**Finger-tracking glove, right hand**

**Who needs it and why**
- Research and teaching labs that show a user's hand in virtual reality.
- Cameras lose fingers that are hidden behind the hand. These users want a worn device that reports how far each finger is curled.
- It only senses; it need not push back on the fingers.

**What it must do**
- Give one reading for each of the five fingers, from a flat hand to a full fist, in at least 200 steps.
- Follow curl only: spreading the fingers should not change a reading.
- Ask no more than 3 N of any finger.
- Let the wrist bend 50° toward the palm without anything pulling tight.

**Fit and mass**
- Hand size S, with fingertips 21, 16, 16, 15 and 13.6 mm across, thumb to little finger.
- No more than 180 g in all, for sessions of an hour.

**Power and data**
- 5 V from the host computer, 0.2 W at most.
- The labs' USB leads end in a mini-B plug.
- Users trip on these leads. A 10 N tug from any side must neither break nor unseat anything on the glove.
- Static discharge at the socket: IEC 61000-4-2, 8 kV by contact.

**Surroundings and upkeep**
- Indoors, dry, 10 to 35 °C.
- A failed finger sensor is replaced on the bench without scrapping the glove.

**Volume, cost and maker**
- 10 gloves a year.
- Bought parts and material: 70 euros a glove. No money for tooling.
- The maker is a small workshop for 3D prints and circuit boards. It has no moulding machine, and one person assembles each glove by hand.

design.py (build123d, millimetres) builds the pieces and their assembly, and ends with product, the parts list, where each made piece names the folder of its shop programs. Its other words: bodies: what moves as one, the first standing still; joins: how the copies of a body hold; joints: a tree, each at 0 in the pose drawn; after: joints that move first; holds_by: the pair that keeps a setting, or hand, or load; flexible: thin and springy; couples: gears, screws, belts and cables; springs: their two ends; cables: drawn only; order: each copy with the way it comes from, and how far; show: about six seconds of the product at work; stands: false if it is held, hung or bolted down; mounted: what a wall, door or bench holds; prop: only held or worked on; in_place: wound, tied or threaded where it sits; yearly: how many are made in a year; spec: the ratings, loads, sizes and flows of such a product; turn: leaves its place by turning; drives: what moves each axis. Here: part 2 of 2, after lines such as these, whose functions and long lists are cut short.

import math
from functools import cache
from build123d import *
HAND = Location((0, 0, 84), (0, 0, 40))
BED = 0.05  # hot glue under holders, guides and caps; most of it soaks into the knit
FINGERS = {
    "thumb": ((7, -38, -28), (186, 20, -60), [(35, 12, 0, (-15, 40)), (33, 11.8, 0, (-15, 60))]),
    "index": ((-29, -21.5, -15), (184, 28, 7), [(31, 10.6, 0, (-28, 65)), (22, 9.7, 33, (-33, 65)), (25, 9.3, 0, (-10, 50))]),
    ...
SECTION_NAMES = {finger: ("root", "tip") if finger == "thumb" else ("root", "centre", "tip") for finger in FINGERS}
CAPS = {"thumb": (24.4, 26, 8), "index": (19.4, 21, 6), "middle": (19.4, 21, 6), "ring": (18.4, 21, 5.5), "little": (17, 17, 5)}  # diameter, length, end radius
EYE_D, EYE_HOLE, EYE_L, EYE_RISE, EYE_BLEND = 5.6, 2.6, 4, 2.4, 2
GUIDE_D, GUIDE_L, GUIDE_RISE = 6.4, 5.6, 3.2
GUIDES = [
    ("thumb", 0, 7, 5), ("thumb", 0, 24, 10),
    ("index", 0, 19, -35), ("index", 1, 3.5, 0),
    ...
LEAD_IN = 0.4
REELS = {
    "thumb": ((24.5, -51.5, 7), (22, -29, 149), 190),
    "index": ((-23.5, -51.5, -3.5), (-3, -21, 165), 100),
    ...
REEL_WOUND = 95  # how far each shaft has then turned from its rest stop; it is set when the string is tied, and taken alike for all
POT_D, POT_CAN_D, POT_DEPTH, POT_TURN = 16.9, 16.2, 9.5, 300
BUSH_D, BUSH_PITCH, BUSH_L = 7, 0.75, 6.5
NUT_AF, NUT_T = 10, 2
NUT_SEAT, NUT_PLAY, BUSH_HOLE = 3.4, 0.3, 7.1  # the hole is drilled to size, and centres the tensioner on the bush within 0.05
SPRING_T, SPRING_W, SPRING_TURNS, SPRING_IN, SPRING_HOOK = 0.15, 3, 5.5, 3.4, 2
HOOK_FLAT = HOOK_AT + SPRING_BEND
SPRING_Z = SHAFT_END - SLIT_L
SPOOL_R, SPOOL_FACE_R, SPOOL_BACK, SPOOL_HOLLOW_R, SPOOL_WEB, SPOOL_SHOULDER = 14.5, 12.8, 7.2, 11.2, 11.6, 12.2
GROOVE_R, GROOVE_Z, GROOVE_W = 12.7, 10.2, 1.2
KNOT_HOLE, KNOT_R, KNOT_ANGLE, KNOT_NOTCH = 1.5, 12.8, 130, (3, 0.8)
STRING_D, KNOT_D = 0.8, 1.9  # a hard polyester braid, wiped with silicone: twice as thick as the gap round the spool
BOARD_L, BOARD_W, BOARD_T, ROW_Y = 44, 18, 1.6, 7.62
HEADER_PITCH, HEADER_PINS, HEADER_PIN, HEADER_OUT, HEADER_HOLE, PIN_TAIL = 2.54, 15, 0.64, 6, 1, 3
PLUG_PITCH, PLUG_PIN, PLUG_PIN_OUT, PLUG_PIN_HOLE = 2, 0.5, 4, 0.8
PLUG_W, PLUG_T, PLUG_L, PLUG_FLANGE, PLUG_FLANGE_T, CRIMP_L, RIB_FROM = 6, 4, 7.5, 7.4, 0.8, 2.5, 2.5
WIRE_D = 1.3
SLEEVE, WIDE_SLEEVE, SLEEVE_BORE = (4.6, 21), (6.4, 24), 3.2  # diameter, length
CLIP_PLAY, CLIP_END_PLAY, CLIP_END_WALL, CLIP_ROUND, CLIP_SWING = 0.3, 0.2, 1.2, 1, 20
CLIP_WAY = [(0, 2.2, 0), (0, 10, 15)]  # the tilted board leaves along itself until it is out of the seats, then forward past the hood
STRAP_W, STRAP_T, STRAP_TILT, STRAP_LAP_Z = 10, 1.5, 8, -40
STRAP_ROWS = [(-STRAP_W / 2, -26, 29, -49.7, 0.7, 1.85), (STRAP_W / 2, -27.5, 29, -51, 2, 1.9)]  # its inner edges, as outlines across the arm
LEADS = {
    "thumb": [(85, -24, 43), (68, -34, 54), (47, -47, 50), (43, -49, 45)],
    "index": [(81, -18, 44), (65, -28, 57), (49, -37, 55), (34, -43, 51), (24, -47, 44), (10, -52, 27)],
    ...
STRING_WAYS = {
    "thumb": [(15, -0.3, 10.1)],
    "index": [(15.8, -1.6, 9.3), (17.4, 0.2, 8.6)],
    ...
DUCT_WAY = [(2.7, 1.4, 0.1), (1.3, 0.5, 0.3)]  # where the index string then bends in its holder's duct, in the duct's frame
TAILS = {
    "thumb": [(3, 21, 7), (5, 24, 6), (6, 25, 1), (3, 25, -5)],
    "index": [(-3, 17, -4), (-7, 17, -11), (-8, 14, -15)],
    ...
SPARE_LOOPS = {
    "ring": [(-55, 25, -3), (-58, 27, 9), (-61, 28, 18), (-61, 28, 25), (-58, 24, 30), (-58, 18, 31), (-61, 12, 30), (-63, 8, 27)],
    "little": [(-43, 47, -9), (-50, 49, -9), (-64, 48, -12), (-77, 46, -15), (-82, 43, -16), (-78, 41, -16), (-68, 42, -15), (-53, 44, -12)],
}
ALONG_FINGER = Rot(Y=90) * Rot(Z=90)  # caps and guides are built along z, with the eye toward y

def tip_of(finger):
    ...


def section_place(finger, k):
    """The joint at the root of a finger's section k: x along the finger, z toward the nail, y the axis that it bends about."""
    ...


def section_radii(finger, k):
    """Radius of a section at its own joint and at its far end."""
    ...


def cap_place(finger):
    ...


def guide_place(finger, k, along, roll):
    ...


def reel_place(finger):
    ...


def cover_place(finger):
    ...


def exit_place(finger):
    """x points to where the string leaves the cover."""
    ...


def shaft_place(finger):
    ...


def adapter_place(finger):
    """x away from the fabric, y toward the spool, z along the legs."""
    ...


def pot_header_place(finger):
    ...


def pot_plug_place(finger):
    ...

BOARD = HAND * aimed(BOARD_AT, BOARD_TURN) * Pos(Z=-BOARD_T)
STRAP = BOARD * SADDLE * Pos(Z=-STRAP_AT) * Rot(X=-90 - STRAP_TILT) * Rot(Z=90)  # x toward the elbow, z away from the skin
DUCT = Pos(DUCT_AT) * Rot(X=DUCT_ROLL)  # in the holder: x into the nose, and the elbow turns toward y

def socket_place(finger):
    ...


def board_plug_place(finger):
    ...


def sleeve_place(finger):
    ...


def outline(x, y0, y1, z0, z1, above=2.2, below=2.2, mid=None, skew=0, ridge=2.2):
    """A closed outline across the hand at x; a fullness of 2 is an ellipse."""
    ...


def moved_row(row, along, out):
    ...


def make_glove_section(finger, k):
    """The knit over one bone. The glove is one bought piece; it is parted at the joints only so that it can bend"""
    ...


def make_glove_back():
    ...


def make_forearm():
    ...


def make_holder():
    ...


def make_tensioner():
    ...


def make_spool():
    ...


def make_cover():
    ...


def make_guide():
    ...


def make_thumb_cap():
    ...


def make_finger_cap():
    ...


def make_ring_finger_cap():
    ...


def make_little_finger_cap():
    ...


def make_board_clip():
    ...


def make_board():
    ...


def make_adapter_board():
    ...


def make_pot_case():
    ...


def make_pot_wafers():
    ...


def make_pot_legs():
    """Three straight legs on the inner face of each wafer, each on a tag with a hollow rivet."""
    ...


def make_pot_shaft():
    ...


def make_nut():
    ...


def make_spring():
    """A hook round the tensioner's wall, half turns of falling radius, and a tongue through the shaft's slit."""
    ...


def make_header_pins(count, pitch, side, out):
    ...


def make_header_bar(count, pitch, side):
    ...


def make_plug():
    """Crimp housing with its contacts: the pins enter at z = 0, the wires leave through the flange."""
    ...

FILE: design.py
def make_sleeve(diameter, length):
    """Heat-shrink tube over the splices in the middle of a lead."""
    bore, neck, taper = SLEEVE_BORE / 2, SLEEVE_BORE / 2 + 0.3, length / 8
    with BuildPart() as sleeve:
        with BuildSketch(Plane.XZ):
            Polygon((bore, 0), (neck, 0), (diameter / 2, taper), (diameter / 2, length - taper), (neck, length), (bore, length), align=None)
        revolve(axis=Axis.Z)
    return sleeve.part


def make_wrist_strap():
    """As it is worn: once round the forearm and through the clip, with its ends lapped."""
    inside, outside, lap = ([outline(*moved_row(row, 0, layers * STRAP_T)) for row in STRAP_ROWS] for layers in range(3))
    with BuildPart() as strap:
        loft(lap)
        split(bisect_by=Plane.XY.offset(STRAP_LAP_Z), keep=Keep.BOTTOM)
        loft(outside)
        loft(inside, mode=Mode.SUBTRACT)
    return strap.part


if __name__ == "__main__":
    holder, tensioner, spool, cover, guide, finger_cap = make_holder(), make_tensioner(), make_spool(), make_cover(), make_guide(), make_finger_cap()
    case, wafers, legs, shaft, nut, spring = make_pot_case(), make_pot_wafers(), make_pot_legs(), make_pot_shaft(), make_nut(), make_spring()
    socket_bar, socket_pins = make_header_bar(3, PLUG_PITCH, PLUG_PIN), make_header_pins(3, PLUG_PITCH, PLUG_PIN, PLUG_PIN_OUT)
    adapter, plug, sleeve, header = make_adapter_board(), make_plug(), make_sleeve(*SLEEVE), BOARD * Pos(0, ROW_Y, BOARD_T)
    assembly = Compound(children=[
        HAND * make_glove_back(),  # Glove back-1
        section_place("thumb", 0) * make_glove_section("thumb", 0),  # Glove thumb root-1
        section_place("thumb", 1) * make_glove_section("thumb", 1),  # Glove thumb tip-1
        section_place("index", 0) * make_glove_section("index", 0),  # Glove index root-1
        section_place("index", 1) * make_glove_section("index", 1),  # Glove index centre-1
        section_place("index", 2) * make_glove_section("index", 2),  # Glove index tip-1
        section_place("middle", 0) * make_glove_section("middle", 0),  # Glove middle root-1
        section_place("middle", 1) * make_glove_section("middle", 1),  # Glove middle centre-1
        section_place("middle", 2) * make_glove_section("middle", 2),  # Glove middle tip-1
        section_place("ring", 0) * make_glove_section("ring", 0),  # Glove ring root-1
        section_place("ring", 1) * make_glove_section("ring", 1),  # Glove ring centre-1
        section_place("ring", 2) * make_glove_section("ring", 2),  # Glove ring tip-1
        section_place("little", 0) * make_glove_section("little", 0),  # Glove little root-1
        section_place("little", 1) * make_glove_section("little", 1),  # Glove little centre-1
        section_place("little", 2) * make_glove_section("little", 2),  # Glove little tip-1
        HAND * make_forearm(),  # Forearm-1
        *[reel_place(finger) * holder for finger in REELS],  # Holder
        *[reel_place(finger) * case for finger in REELS],  # Potentiometer case
        *[reel_place(finger) * wafers for finger in REELS],  # Potentiometer wafers
        *[reel_place(finger) * legs for finger in REELS],  # Potentiometer legs
        *[shaft_place(finger) * shaft for finger in REELS],  # Potentiometer shaft
        *[shaft_place(finger) * tensioner for finger in REELS],  # Tensioner
        *[shaft_place(finger) * Pos(Z=NUT_SEAT) * nut for finger in REELS],  # Nut
        *[shaft_place(finger) * spring for finger in REELS],  # Spiral spring
        *[shaft_place(finger) * spool for finger in REELS],  # Spool
        *[cover_place(finger) * cover for finger in REELS],  # Cover
        *[guide_place(*where) * guide for where in GUIDES],  # Guide
        cap_place("thumb") * make_thumb_cap(),  # Thumb cap-1
        *[cap_place(finger) * finger_cap for finger in ("index", "middle")],  # Finger cap
        cap_place("ring") * make_ring_finger_cap(),  # Ring finger cap-1
        cap_place("little") * make_little_finger_cap(),  # Little finger cap-1
        BOARD * make_board(),  # Board-1
        BOARD * make_board_clip(),  # Board clip-1
        STRAP * make_wrist_strap(),  # Wrist strap-1
        header * make_header_bar(HEADER_PINS, HEADER_PITCH, HEADER_PIN),  # Header bar-1
        header * make_header_pins(HEADER_PINS, HEADER_PITCH, HEADER_PIN, HEADER_OUT),  # Header pins-1
        *[adapter_place(finger) * adapter for finger in REELS],  # Adapter board
        *[pot_header_place(finger) * socket_bar for finger in REELS],  # Reel header bar
        *[pot_header_place(finger) * socket_pins for finger in REELS],  # Reel header pins
        *[socket_place(finger) * socket_bar for finger in REELS],  # Sensor header bar
        *[socket_place(finger) * socket_pins for finger in REELS],  # Sensor header pins
        *[place(finger) * plug for place in (pot_plug_place, board_plug_place) for finger in REELS],  # Plug
        sleeve_place("thumb") * make_sleeve(*WIDE_SLEEVE),  # Wide splice sleeve-1
        *[sleeve_place(finger) * sleeve for finger in REELS if finger != "thumb"],  # Splice sleeve
    ])


# ---------------------------------------------------------------- the product
NUMBER = {finger: n for n, finger in enumerate(REELS, 1)}
CAP_COPY = {"thumb": "Thumb cap-1", "index": "Finger cap-1", "middle": "Finger cap-2", "ring": "Ring finger cap-1", "little": "Little finger cap-1"}
SLEEVE_COPY = {finger: "Wide splice sleeve-1" if n == 1 else f"Splice sleeve-{n - 1}" for finger, n in NUMBER.items()}
SECTIONS = [(finger, k) for finger in FINGERS for k in range(tip_of(finger) + 1)]
CURL = {"root": 1, "centre": 1.2, "tip": 0.5}  # how a finger's joints share a curl
WINDING_R = GROOVE_R + STRING_D / 2
BEND_REACH = 1.5  # how far a bend of a string reaches to each side of its corner
STRING_ROOM = {-STRING_D / 2: 1.2, GUIDE_L - LEAD_IN: 0.8}  # how far off centre it can lie where it enters and leaves a guide
KNUCKLE_AT = {"middle": -2, "little": 2}  # where it lies on the knit over a bare joint, along the next section


def at(place, x=0, y=0, z=0):
    return [round(v, 3) for v in (place * Pos(x, y, z)).position]


def way(place, x, y, z):
    return [round(v, 6) for v in ((place * Pos(x, y, z)).position - place.position).normalized()]


def copy_of(piece, finger):
    return f"{piece}-{NUMBER[finger]}"


def board_plug(finger):
    return f"Plug-{NUMBER[finger] + len(REELS)}"


def body_of(finger, k):
    return f"{finger} {SECTION_NAMES[finger][k]}" if k >= 0 else "hand"


def knit(finger, k):
    return f"Glove {body_of(finger, k)}-1"


def guides_on(finger, k):
    return [f"Guide-{n}" for n, where in enumerate(GUIDES, 1) if where[:2] == (finger, k)]


@cache
def string_run(finger):
    """The corners of the taut string from the cover's hole through the guides to the cap's eye: each with the section that carries it, -1 for the hand."""
    run, mouths, knuckles = [(-1, at(exit_place(finger), *point)) for point in STRING_WAYS[finger]], {}, {}
    if finger == "index":
        run += [(-1, at(reel_place(finger) * DUCT, *point)) for point in DUCT_WAY]
    for k in range(tip_of(finger)):
        for where in [where for where in GUIDES if where[:2] == (finger, k)]:
            for z, room in STRING_ROOM.items():
                mouths[len(run)] = guide_place(*where) * Pos(0, GUIDE_RISE, z), room
                run.append((k, at(mouths[len(run)][0])))
        if k == 0 and finger in KNUCKLE_AT:
            knuckles[len(run)] = section_place(finger, k + 1) * ALONG_FINGER * Pos(Z=KNUCKLE_AT[finger]), section_radii(finger, k + 1)[0] + STRING_D / 2
            run.append((k + 1, at(knuckles[len(run)][0], y=knuckles[len(run)][1])))
    run.append((tip_of(finger), at(cap_place(finger), 0, CAPS[finger][0] / 2 + EYE_RISE, EYE_L / 2)))
    for _ in range(20):  # pulled taut, it lies as straight as each guide lets it, and on the knit of a joint that stands in its way
        for i, (gate, size) in {**mouths, **knuckles}.items():
            before, after = (Plane(gate).to_local_coords(Vector(run[j][1])) for j in (i - 1, i + 1))
            spot = before + (after - before) * (before.Z / (before.Z - after.Z)) if before.Z < 0 else Vector(before.X, before.Y)
            run[i] = (run[i][0], at(gate, *spot.normalized() * (min if i in mouths else max)(spot.length, size)))
    return run


def reel_ratio(finger):
    """Degrees of the reel for one at the knuckle: the string adds up all joints of the curling finger, each by its lever arm."""
    run, arms = string_run(finger), 0
    for k, name in enumerate(SECTION_NAMES[finger]):
        joint = section_place(finger, k)
        near, far = next((Vector(a[1]), Vector(b[1])) for a, b in zip(run, run[1:]) if b[0] >= k)
        arms += CURL[name] * (far - joint.position).cross((far - near).normalized()).dot(Vector(way(joint, 0, 1, 0)))
    return round(arms / WINDING_R, 2)


def curled(**knuckles):
    return {f"{finger} {name} joint": angle * CURL[name] for finger, angle in knuckles.items() for name in SECTION_NAMES[finger]}


def straight(*fingers):
    return {f"{body_of(finger, k)} joint": -(FINGERS[finger][2][k][2] if k else FINGERS[finger][1][1]) for finger, k in SECTIONS if finger in fingers}


def string(finger):
    """From the knot in the spool anticlockwise round its groove, out of the cover and along the finger, straight from bend to bend."""
    shaft, spool_body = shaft_place(finger), f"{finger} spool"
    through = [[spool_body, at(shaft * Rot(Z=KNOT_ANGLE), KNOT_R, 0, z), way(shaft, 0, 0, 1)] for z in (SPOOL_BACK, GROOVE_Z - 1.6)]
    for turned in range(10, 291, 40):
        spot = shaft * Rot(Z=KNOT_ANGLE + turned)
        through.append([spool_body, at(spot, WINDING_R + BED, 0, GROOVE_Z), way(spot, 0, 1, 0)])
    run = [(body_of(finger, k), Vector(point)) for k, point in string_run(finger)]
    corners = [Vector(through[-1][1]), *[point for body, point in run]]
    for (body, corner), before, after in zip(run, corners, corners[2:]):
        for span, side in ((corner - before, -1), (after - corner, 1)):
            spot = corner + span.normalized() * side * min(span.length / 3, BEND_REACH)
            through.append([body, [round(v, 3) for v in spot], [round(v, 4) for v in span.normalized()]])
    through.append([run[-1][0], list(run[-1][1]), through[-1][2]])
    return {"d": STRING_D, "finish": CORD, "through": through}


def spool_knot(finger):
    spot = shaft_place(finger) * Rot(Z=KNOT_ANGLE) * Pos(KNOT_R, 0, SPOOL_BACK + KNOT_NOTCH[1] - KNOT_D / 2)
    return {"d": KNOT_D, "finish": CORD, "through": [[f"{finger} spool", at(spot, 0, y, 0)] for y in (-0.5, 0.5)]}


def spare_loop(finger):
    first = next(where for where in GUIDES if where[0] == finger)
    body = body_of(finger, 0)
    return {"d": STRING_D, "finish": CORD, "through": [[body, at(guide_place(*first), 0, GUIDE_RISE + STRING_D, 0)], *[[body if finger == "little" else "hand", at(HAND, *point)] for point in SPARE_LOOPS[finger]]]}


def tie(finger):
    """The string's loop round the eye, its knot and its tail."""
    frame, body, eye = cap_place(finger), body_of(finger, tip_of(finger)), CAPS[finger][0] / 2 + EYE_RISE
    knot = (0, eye + EYE_D / 2 + KNOT_D / 2, EYE_L / 2)
    loop = [((0, eye, EYE_L / 2), (0, 0, 1)), ((0, eye + 1.9, EYE_L + 1.2), (0, 1, 0)), (knot, (0, 0, -1)), ((0, eye + 1.9, -1.2), (0, -1, 0)), ((0, eye, EYE_L / 2 - 0.1), (0, 0, 1))]
    return [
        {"d": STRING_D, "finish": CORD, "through": [[body, at(frame, *point), way(frame, *heading)] for point, heading in loop]},
        {"d": KNOT_D, "finish": CORD, "through": [[body, at(frame * Pos(knot), 0, 0, z)] for z in (-1, 1)]},
        {"d": STRING_D, "finish": CORD, "through": [[body, at(frame, *point)] for point in (knot, *TAILS[finger])]},
    ]


def wire(finger, pin, colour):
    """One of a lead's three wires: pin -1 is 5 V, 0 the wiper, 1 ground. The wiper's lies under the other two."""
    start, end, sleeve = board_plug_place(finger), pot_plug_place(finger), sleeve_place(finger)
    length = (WIDE_SLEEVE if finger == "thumb" else SLEEVE)[1]
    centres = [Vector(point) for point in (at(start, z=PLUG_L), at(HAND, *LEADS[finger][0]), at(sleeve), at(sleeve, z=length), *[at(HAND, *p) for p in LEADS[finger][3:]], at(end, z=PLUG_L))]
    through = [["hand", at(start, pin * PLUG_PITCH, 0, z), way(start, 0, 0, 1)] for z in (PLUG_L - CRIMP_L, PLUG_L + 0.5)]
    for k in range(1, len(centres) - 1):
        along = Vector(way(sleeve, 0, 0, 1)) if k in (2, 3) else (centres[k + 1] - centres[k - 1]).normalized()
        across = Vector(0, 0, 1).cross(along).normalized()
        spot = centres[k] + across * (0.55 * WIRE_D * pin) + along.cross(across) * (WIRE_D * (0.3 if pin else -0.6))
        through.append(["hand", [round(v, 3) for v in spot], [round(v, 4) for v in along]])
    through += [["hand", at(end, -pin * PLUG_PITCH, 0, z), way(end, 0, 0, -1)] for z in (PLUG_L + 0.5, PLUG_L - CRIMP_L)]
    return {"d": WIRE_D, "finish": colour, "through": through}

def module_steps(finger):
    """One module: its sensor soldered, its reel built and wound on the tensioner, snapped into its holder, plugged, and then glued to the glove."""
    front, back, up, tail = (way(reel_place(finger), *direction) for direction in ((0, 0, 1), (0, 0, -1), (0, 1, 0), (1, 0, 0)))
    pot = [copy_of(f"Potentiometer {part}", finger) for part in ("case", "wafers", "legs", "shaft")]
    header = [copy_of(f"Reel header {part}", finger) for part in ("bar", "pins")]
    adapter = [
        {"put": [copy_of("Adapter board", finger)]},
        {"put": header, "from": tail, "travel": 6},
    ]
    sensor = [
        {"put": pot},
        {"put": [f"@{finger} adapter"], "from": tail, "travel": 8},
    ]
    reel = [
        {"put": [copy_of("Tensioner", finger)]},
        {"put": [copy_of("Nut", finger)], "from": front, "travel": 12},
        # With its shaft at the clockwise stop, the bush is screwed home in the captive nut, and then backed off by one turn (0.75 mm) and no more.
        {"put": [f"@{finger} sensor"], "from": back, "travel": 18},
        # The spring is coiled into the cup and let out against its wall, tongue in the slit and hook in the nearest slot. Screwing the bush home again, to 0.4 N m with removable thread lock, winds it.
        {"put": [copy_of("Spiral spring", finger)], "from": front, "travel": 10},
        {"put": [copy_of("Spool", finger)], "from": front, "travel": 12},
        {"put": [copy_of("Cover", finger)], "from": front, "travel": 14},
    ]
    module = [
        {"put": [copy_of("Holder", finger)]},
        {"put": [f"@{finger} reel"], "from": front, "travel": 22},
        {"put": [copy_of("Plug", finger)], "from": tail, "travel": 10},
    ]
    groups = [{"group": f"{finger} {name}", "steps": steps} for name, steps in (("adapter", adapter), ("sensor", sensor), ("reel", reel), ("module", module))]
    return [*groups, {"put": [f"@{finger} module"], "from": up, "travel": 40}]


CORD = "black fabric"
GLOVE = {"bought": "knitted nylon work glove, right hand, size S", "material": "fabric", "finish": "#38353a fabric"}
POT = "rotary potentiometer 16 mm, dual gang, 10k linear, 0.125 W, torque under 5 N mm, splined shaft 15, M7"
HEADER, SENSOR_HEADER = "pin header 1x15, 2.54 mm pitch, straight", "pin header 1x3, 2 mm pitch, straight"
PRINTS = ("Holder", "Tensioner", "Spool", "Cover", "Guide", "Thumb cap", "Finger cap", "Ring finger cap", "Little finger cap")
OPEN, FIST, THUMB_OPEN, THUMB_BENT = -20, 45, -15, 30  # angles at the knuckles

product = {
    "name": "Five-channel finger-tracking glove",
    "yearly": 10,
    "pieces": {
        **{name: {"folder": name.lower().replace(" ", "_"), "material": "PLA", "finish": "white plastic"} for name in PRINTS},
        "Board": {"folder": "board", "material": "FR4", "finish": "#0c1433 plastic"},
        "Board clip": {"folder": "board_clip", "material": "PLA", "finish": "black plastic"},
        "Adapter board": {"folder": "adapter_board", "material": "FR4", "finish": "white plastic"},
        "Glove back": {**GLOVE, "grams": 10},
        **{f"Glove {body_of(*section)}": {**GLOVE, "grams": 0.6} for section in SECTIONS},
        "Potentiometer case": {"bought": POT, "material": "zinc steel", "finish": "#b3a862 steel", "grams": 5,
                               "threads": [{"male": True, "d": BUSH_D, "pitch": BUSH_PITCH, "from": [0, 0, 1], "to": [0, 0, BUSH_L]}]},
        "Potentiometer wafers": {"bought": POT, "material": "phenolic laminate", "finish": "#74401a plastic", "grams": 0.8},
        "Potentiometer legs": {"bought": POT, "material": "brass", "finish": "tin", "grams": 0.5},
        "Potentiometer shaft": {"bought": POT, "material": "aluminium", "finish": "dark grey aluminium", "grams": 1.6},
        "Nut": {"bought": "thin panel nut M7x0.75, hexagon 10, 2 thick, brass", "material": "brass", "finish": "nickel", "grams": 0.88,
                "threads": [{"male": False, "d": BUSH_D, "pitch": BUSH_PITCH, "from": [0, 0, 0], "to": [0, 0, NUT_T]}]},
        "Spiral spring": {"bought": "flat spiral spring 3 x 0.15 x 226 for small cord reels, 3.25 turns when free, with annealed and formed ends", "material": "spring steel", "finish": "blackened steel", "grams": 0.8, "flexible": True},
        "Header bar": {"bought": HEADER, "material": "PBT-GF30", "finish": "black plastic", "grams": 0.3},
        "Header pins": {"bought": HEADER, "material": "brass", "finish": "tin", "grams": 0.6},
        "Sensor header bar": {"bought": SENSOR_HEADER, "material": "PBT-GF30", "finish": "black plastic", "grams": 0.03},
        "Sensor header pins": {"bought": SENSOR_HEADER, "material": "brass", "finish": "tin", "grams": 0.06},
        "Reel header bar": {"bought": SENSOR_HEADER, "material": "PBT-GF30", "finish": "black plastic", "grams": 0.03},
        "Reel header pins": {"bought": SENSOR_HEADER, "material": "brass", "finish": "tin", "grams": 0.06},
        "Plug": {"bought": "crimp plug with contacts, 3 ways, 2 mm pitch, 2 A", "material": "PA6", "finish": "white plastic", "grams": 0.25},
        "Splice sleeve": {"bought": "heat-shrink tube 4.8", "material": "polyolefin", "finish": "black rubber", "grams": 0.2},
        "Wide splice sleeve": {"bought": "heat-shrink tube 6.4", "material": "polyolefin", "finish": "black rubber", "grams": 0.3},
        "Wrist strap": {"bought": "back-to-back hook-and-loop strap 10 x 230, beige", "material": "fabric", "finish": "#d6a585 fabric", "grams": 1.2},
        "Forearm": {"bought": "the wearer's forearm", "prop": True, "finish": "#d6a07e plastic", "grams": 190},
    },
    "bodies": {
        "hand": ["Glove back-1"],
        **{body_of(finger, k): [knit(finger, k), *guides_on(finger, k), *[CAP_COPY[finger]] * (k == tip_of(finger))] for finger, k in SECTIONS},
        **{f"{finger} spool": [copy_of("Potentiometer shaft", finger), copy_of("Spool", finger)] for finger in REELS},
    },
    "joins": [
        *[[copy_of("Holder", finger), "Glove back-1", "glue"] for finger in REELS],
        *[[copy_of("Potentiometer wafers", finger), copy_of("Holder", finger), "snap"] for finger in REELS],
        *[[copy_of("Cover", finger), copy_of("Tensioner", finger), "snap"] for finger in REELS],
        *[[copy_of("Spool", finger), copy_of("Potentiometer shaft", finger), "press"] for finger in REELS],
        *[[guide_copy, knit(*section), "glue"] for section in SECTIONS for guide_copy in guides_on(*section)],
        *[[CAP_COPY[finger], knit(finger, tip_of(finger)), "glue"] for finger in FINGERS],
        ["Board-1", "Board clip-1", "snap"],
        ["Wrist strap-1", "Board clip-1", "glue"],  # the tunnel carries the pull; the glue only keeps the clip from wandering along the strap
        ["Header pins-1", "Board-1", "solder"],
        *[[copy_of("Sensor header pins", finger), "Board-1", "solder"] for finger in REELS],
        *[[copy_of(pins, finger), copy_of("Adapter board", finger), "solder"] for pins in ("Reel header pins", "Potentiometer legs") for finger in REELS],
        *[[copy_of("Plug", finger), copy_of("Reel header pins", finger), "press"] for finger in REELS],
        *[[board_plug(finger), copy_of("Sensor header pins", finger), "press"] for finger in REELS],
    ],
    "joints": [
        # The five measuring axes; the potentiometers' own stops end their ranges.
        *[{"name": f"{finger} reel", "type": "hinge", "on": "hand", "moves": f"{finger} spool", "at": at(reel_place(finger)), "axis": way(reel_place(finger), 0, 0, 1),
           "range": [-REEL_WOUND, POT_TURN - REEL_WOUND]} for finger in REELS],
        *[{"name": f"{body_of(finger, k)} joint", "type": "hinge", "on": body_of(finger, k - 1), "moves": body_of(finger, k), "at": at(section_place(finger, k)),
           "axis": way(section_place(finger, k), 0, 1, 0), "range": list(FINGERS[finger][2][k][3]), "holds_by": "hand",
           **({"after": {"thumb root joint": THUMB_OPEN, "thumb tip joint": THUMB_OPEN}} if finger == "index" else {})} for finger, k in SECTIONS],
    ],
    "couples": [{"follows": f"{finger} reel", "drive": f"{finger} root joint", "ratio": reel_ratio(finger), "cable": True} for finger in REELS],
    "springs": [{"copy": copy_of("Spiral spring", finger), "from": ["hand", at(shaft_place(finger), HOOK_FLAT, 0, SPRING_Z + SPRING_W / 2)],
                 "to": [f"{finger} spool", at(shaft_place(finger), 2, 0, SPRING_Z + SPRING_W / 2)]} for finger in REELS],
    "drives": [],  # the glove only measures: it has no motor
    # Supply: 5 V from the host's USB port, 35 mA; or 7 to 9 V on the header's VIN pin through the 5 V regulator. The host's lead is left out
    # Each inlet has a 100 mA resettable fuse and a Schottky diode against reversal.
    # A TVS array behind the USB socket clamps its two data lines and its 5 V against static discharge
    # Each potentiometer takes 0.5 mA by its lead: red 5 V, black ground, and a black wiper wire to its input.
    # The wiper has the middle way, so a plug that is turned round only reverses the reading, which calibration takes out.
    # Thumb to A0, index to A1, middle to A2, ring to A3, little to A4. There is no motor, brake, fan or stop button.
    # The board is clipped to the wrist strap, so its plugs carry only their own leads.
    "cables": [
        *[string(finger) for finger in FINGERS],
        *[part for finger in FINGERS for part in (spool_knot(finger), *tie(finger))],
        *[spare_loop(finger) for finger in SPARE_LOOPS],
        *[wire(finger, pin, colour) for finger in REELS for pin, colour in ((-1, "#b5141e plastic"), (0, "black plastic"), (1, "black plastic"))],
    ],
    # The strings are knotted before the spools go on, and threaded and tied last, with the hand flat; plugs and sleeves come on their leads, the sleeves slid along and shrunk
    "order": [
        # The glove is drawn over a waxed hand form until the modules are on. The form takes the push of the caps, keeps the glue off the palm,
        # and has a flat under each patch and a dimple under each guide. It is a jig and no piece of the product
        {"put": ["Glove back-1", *[knit(*section) for section in SECTIONS]]},
        # Each cap is wetted inside with glue and pushed home with its eye on the form's mark.
        *[{"put": [CAP_COPY[finger]], "from": way(cap_place(finger), 0, 0, 1), "travel": 30} for finger in FINGERS],
        *[{"put": [f"Guide-{n}"], "from": way(guide_place(*where), 0, 1, 0), "travel": 10} for n, where in enumerate(GUIDES, 1)],
        *[step for finger in REELS for step in module_steps(finger)],
        {"put": ["Forearm-1"], "from": way(HAND, 1, 0.2, 0.15), "travel": 30},
        {"group": "soldered board", "steps": [
            {"put": ["Board-1"]},  # bootloader and firmware are loaded through its programming header, and its five inputs are tried
            {"put": ["Header bar-1", "Header pins-1"], "from": way(BOARD, 0, 0, 1), "travel": 6},
            *[{"put": [copy_of("Sensor header bar", finger), copy_of("Sensor header pins", finger)], "from": way(BOARD, 0, 0, 1), "travel": 6} for finger in REELS],
        ]},
        {"group": "controller", "steps": [
            {"put": ["Board clip-1"]},
            # The board is set tilted into the two seats, and swung upright until the barb snaps over its corner.
            {"put": ["@soldered board"], "turn": {"at": at(BOARD, 0, -BOARD_W / 2, BOARD_T), "axis": way(BOARD, 1, 0, 0), "angle": CLIP_SWING},
             "path": [at(Rot(*BOARD.orientation) * Rot(X=CLIP_SWING), *move) for move in CLIP_WAY]},
            *[{"put": [board_plug(finger)], "from": way(BOARD, 0, 0, 1), "travel": 10} for finger in REELS],
        ]},
        {"put": ["@controller"], "from": [0, 0, 1], "travel": 30},
        # The strap is threaded through the clip and glued on the bench; the wearer winds it round the forearm and presses its ends together.
        {"put": ["Wrist strap-1"], "in_place": "wound"},
        {"put": list(SLEEVE_COPY.values()), "from": [0, 0, 1], "travel": 20},
    ],
    "show": [
        {"move": {**curled(thumb=THUMB_OPEN), **straight("index", "middle", "ring", "little")}, "seconds": 1},
        {"move": curled(index=FIST, middle=FIST, ring=FIST, little=FIST), "seconds": 1.3},
        {"move": curled(index=OPEN, middle=OPEN), "seconds": 1},
        {"move": curled(thumb=THUMB_BENT, ring=OPEN, little=OPEN), "seconds": 1.1},
        {"move": curled(thumb=THUMB_OPEN, middle=FIST / 2, ring=FIST / 2), "seconds": 0.9},
        {"move": curled(thumb=0, index=0, middle=0, ring=0, little=0), "seconds": 0.9},
    ],
    "stands": False,
    "mounted": ["Forearm-1"],
    "spec": {"grams": 150, "volts": 5, "watts": 0.2},
}
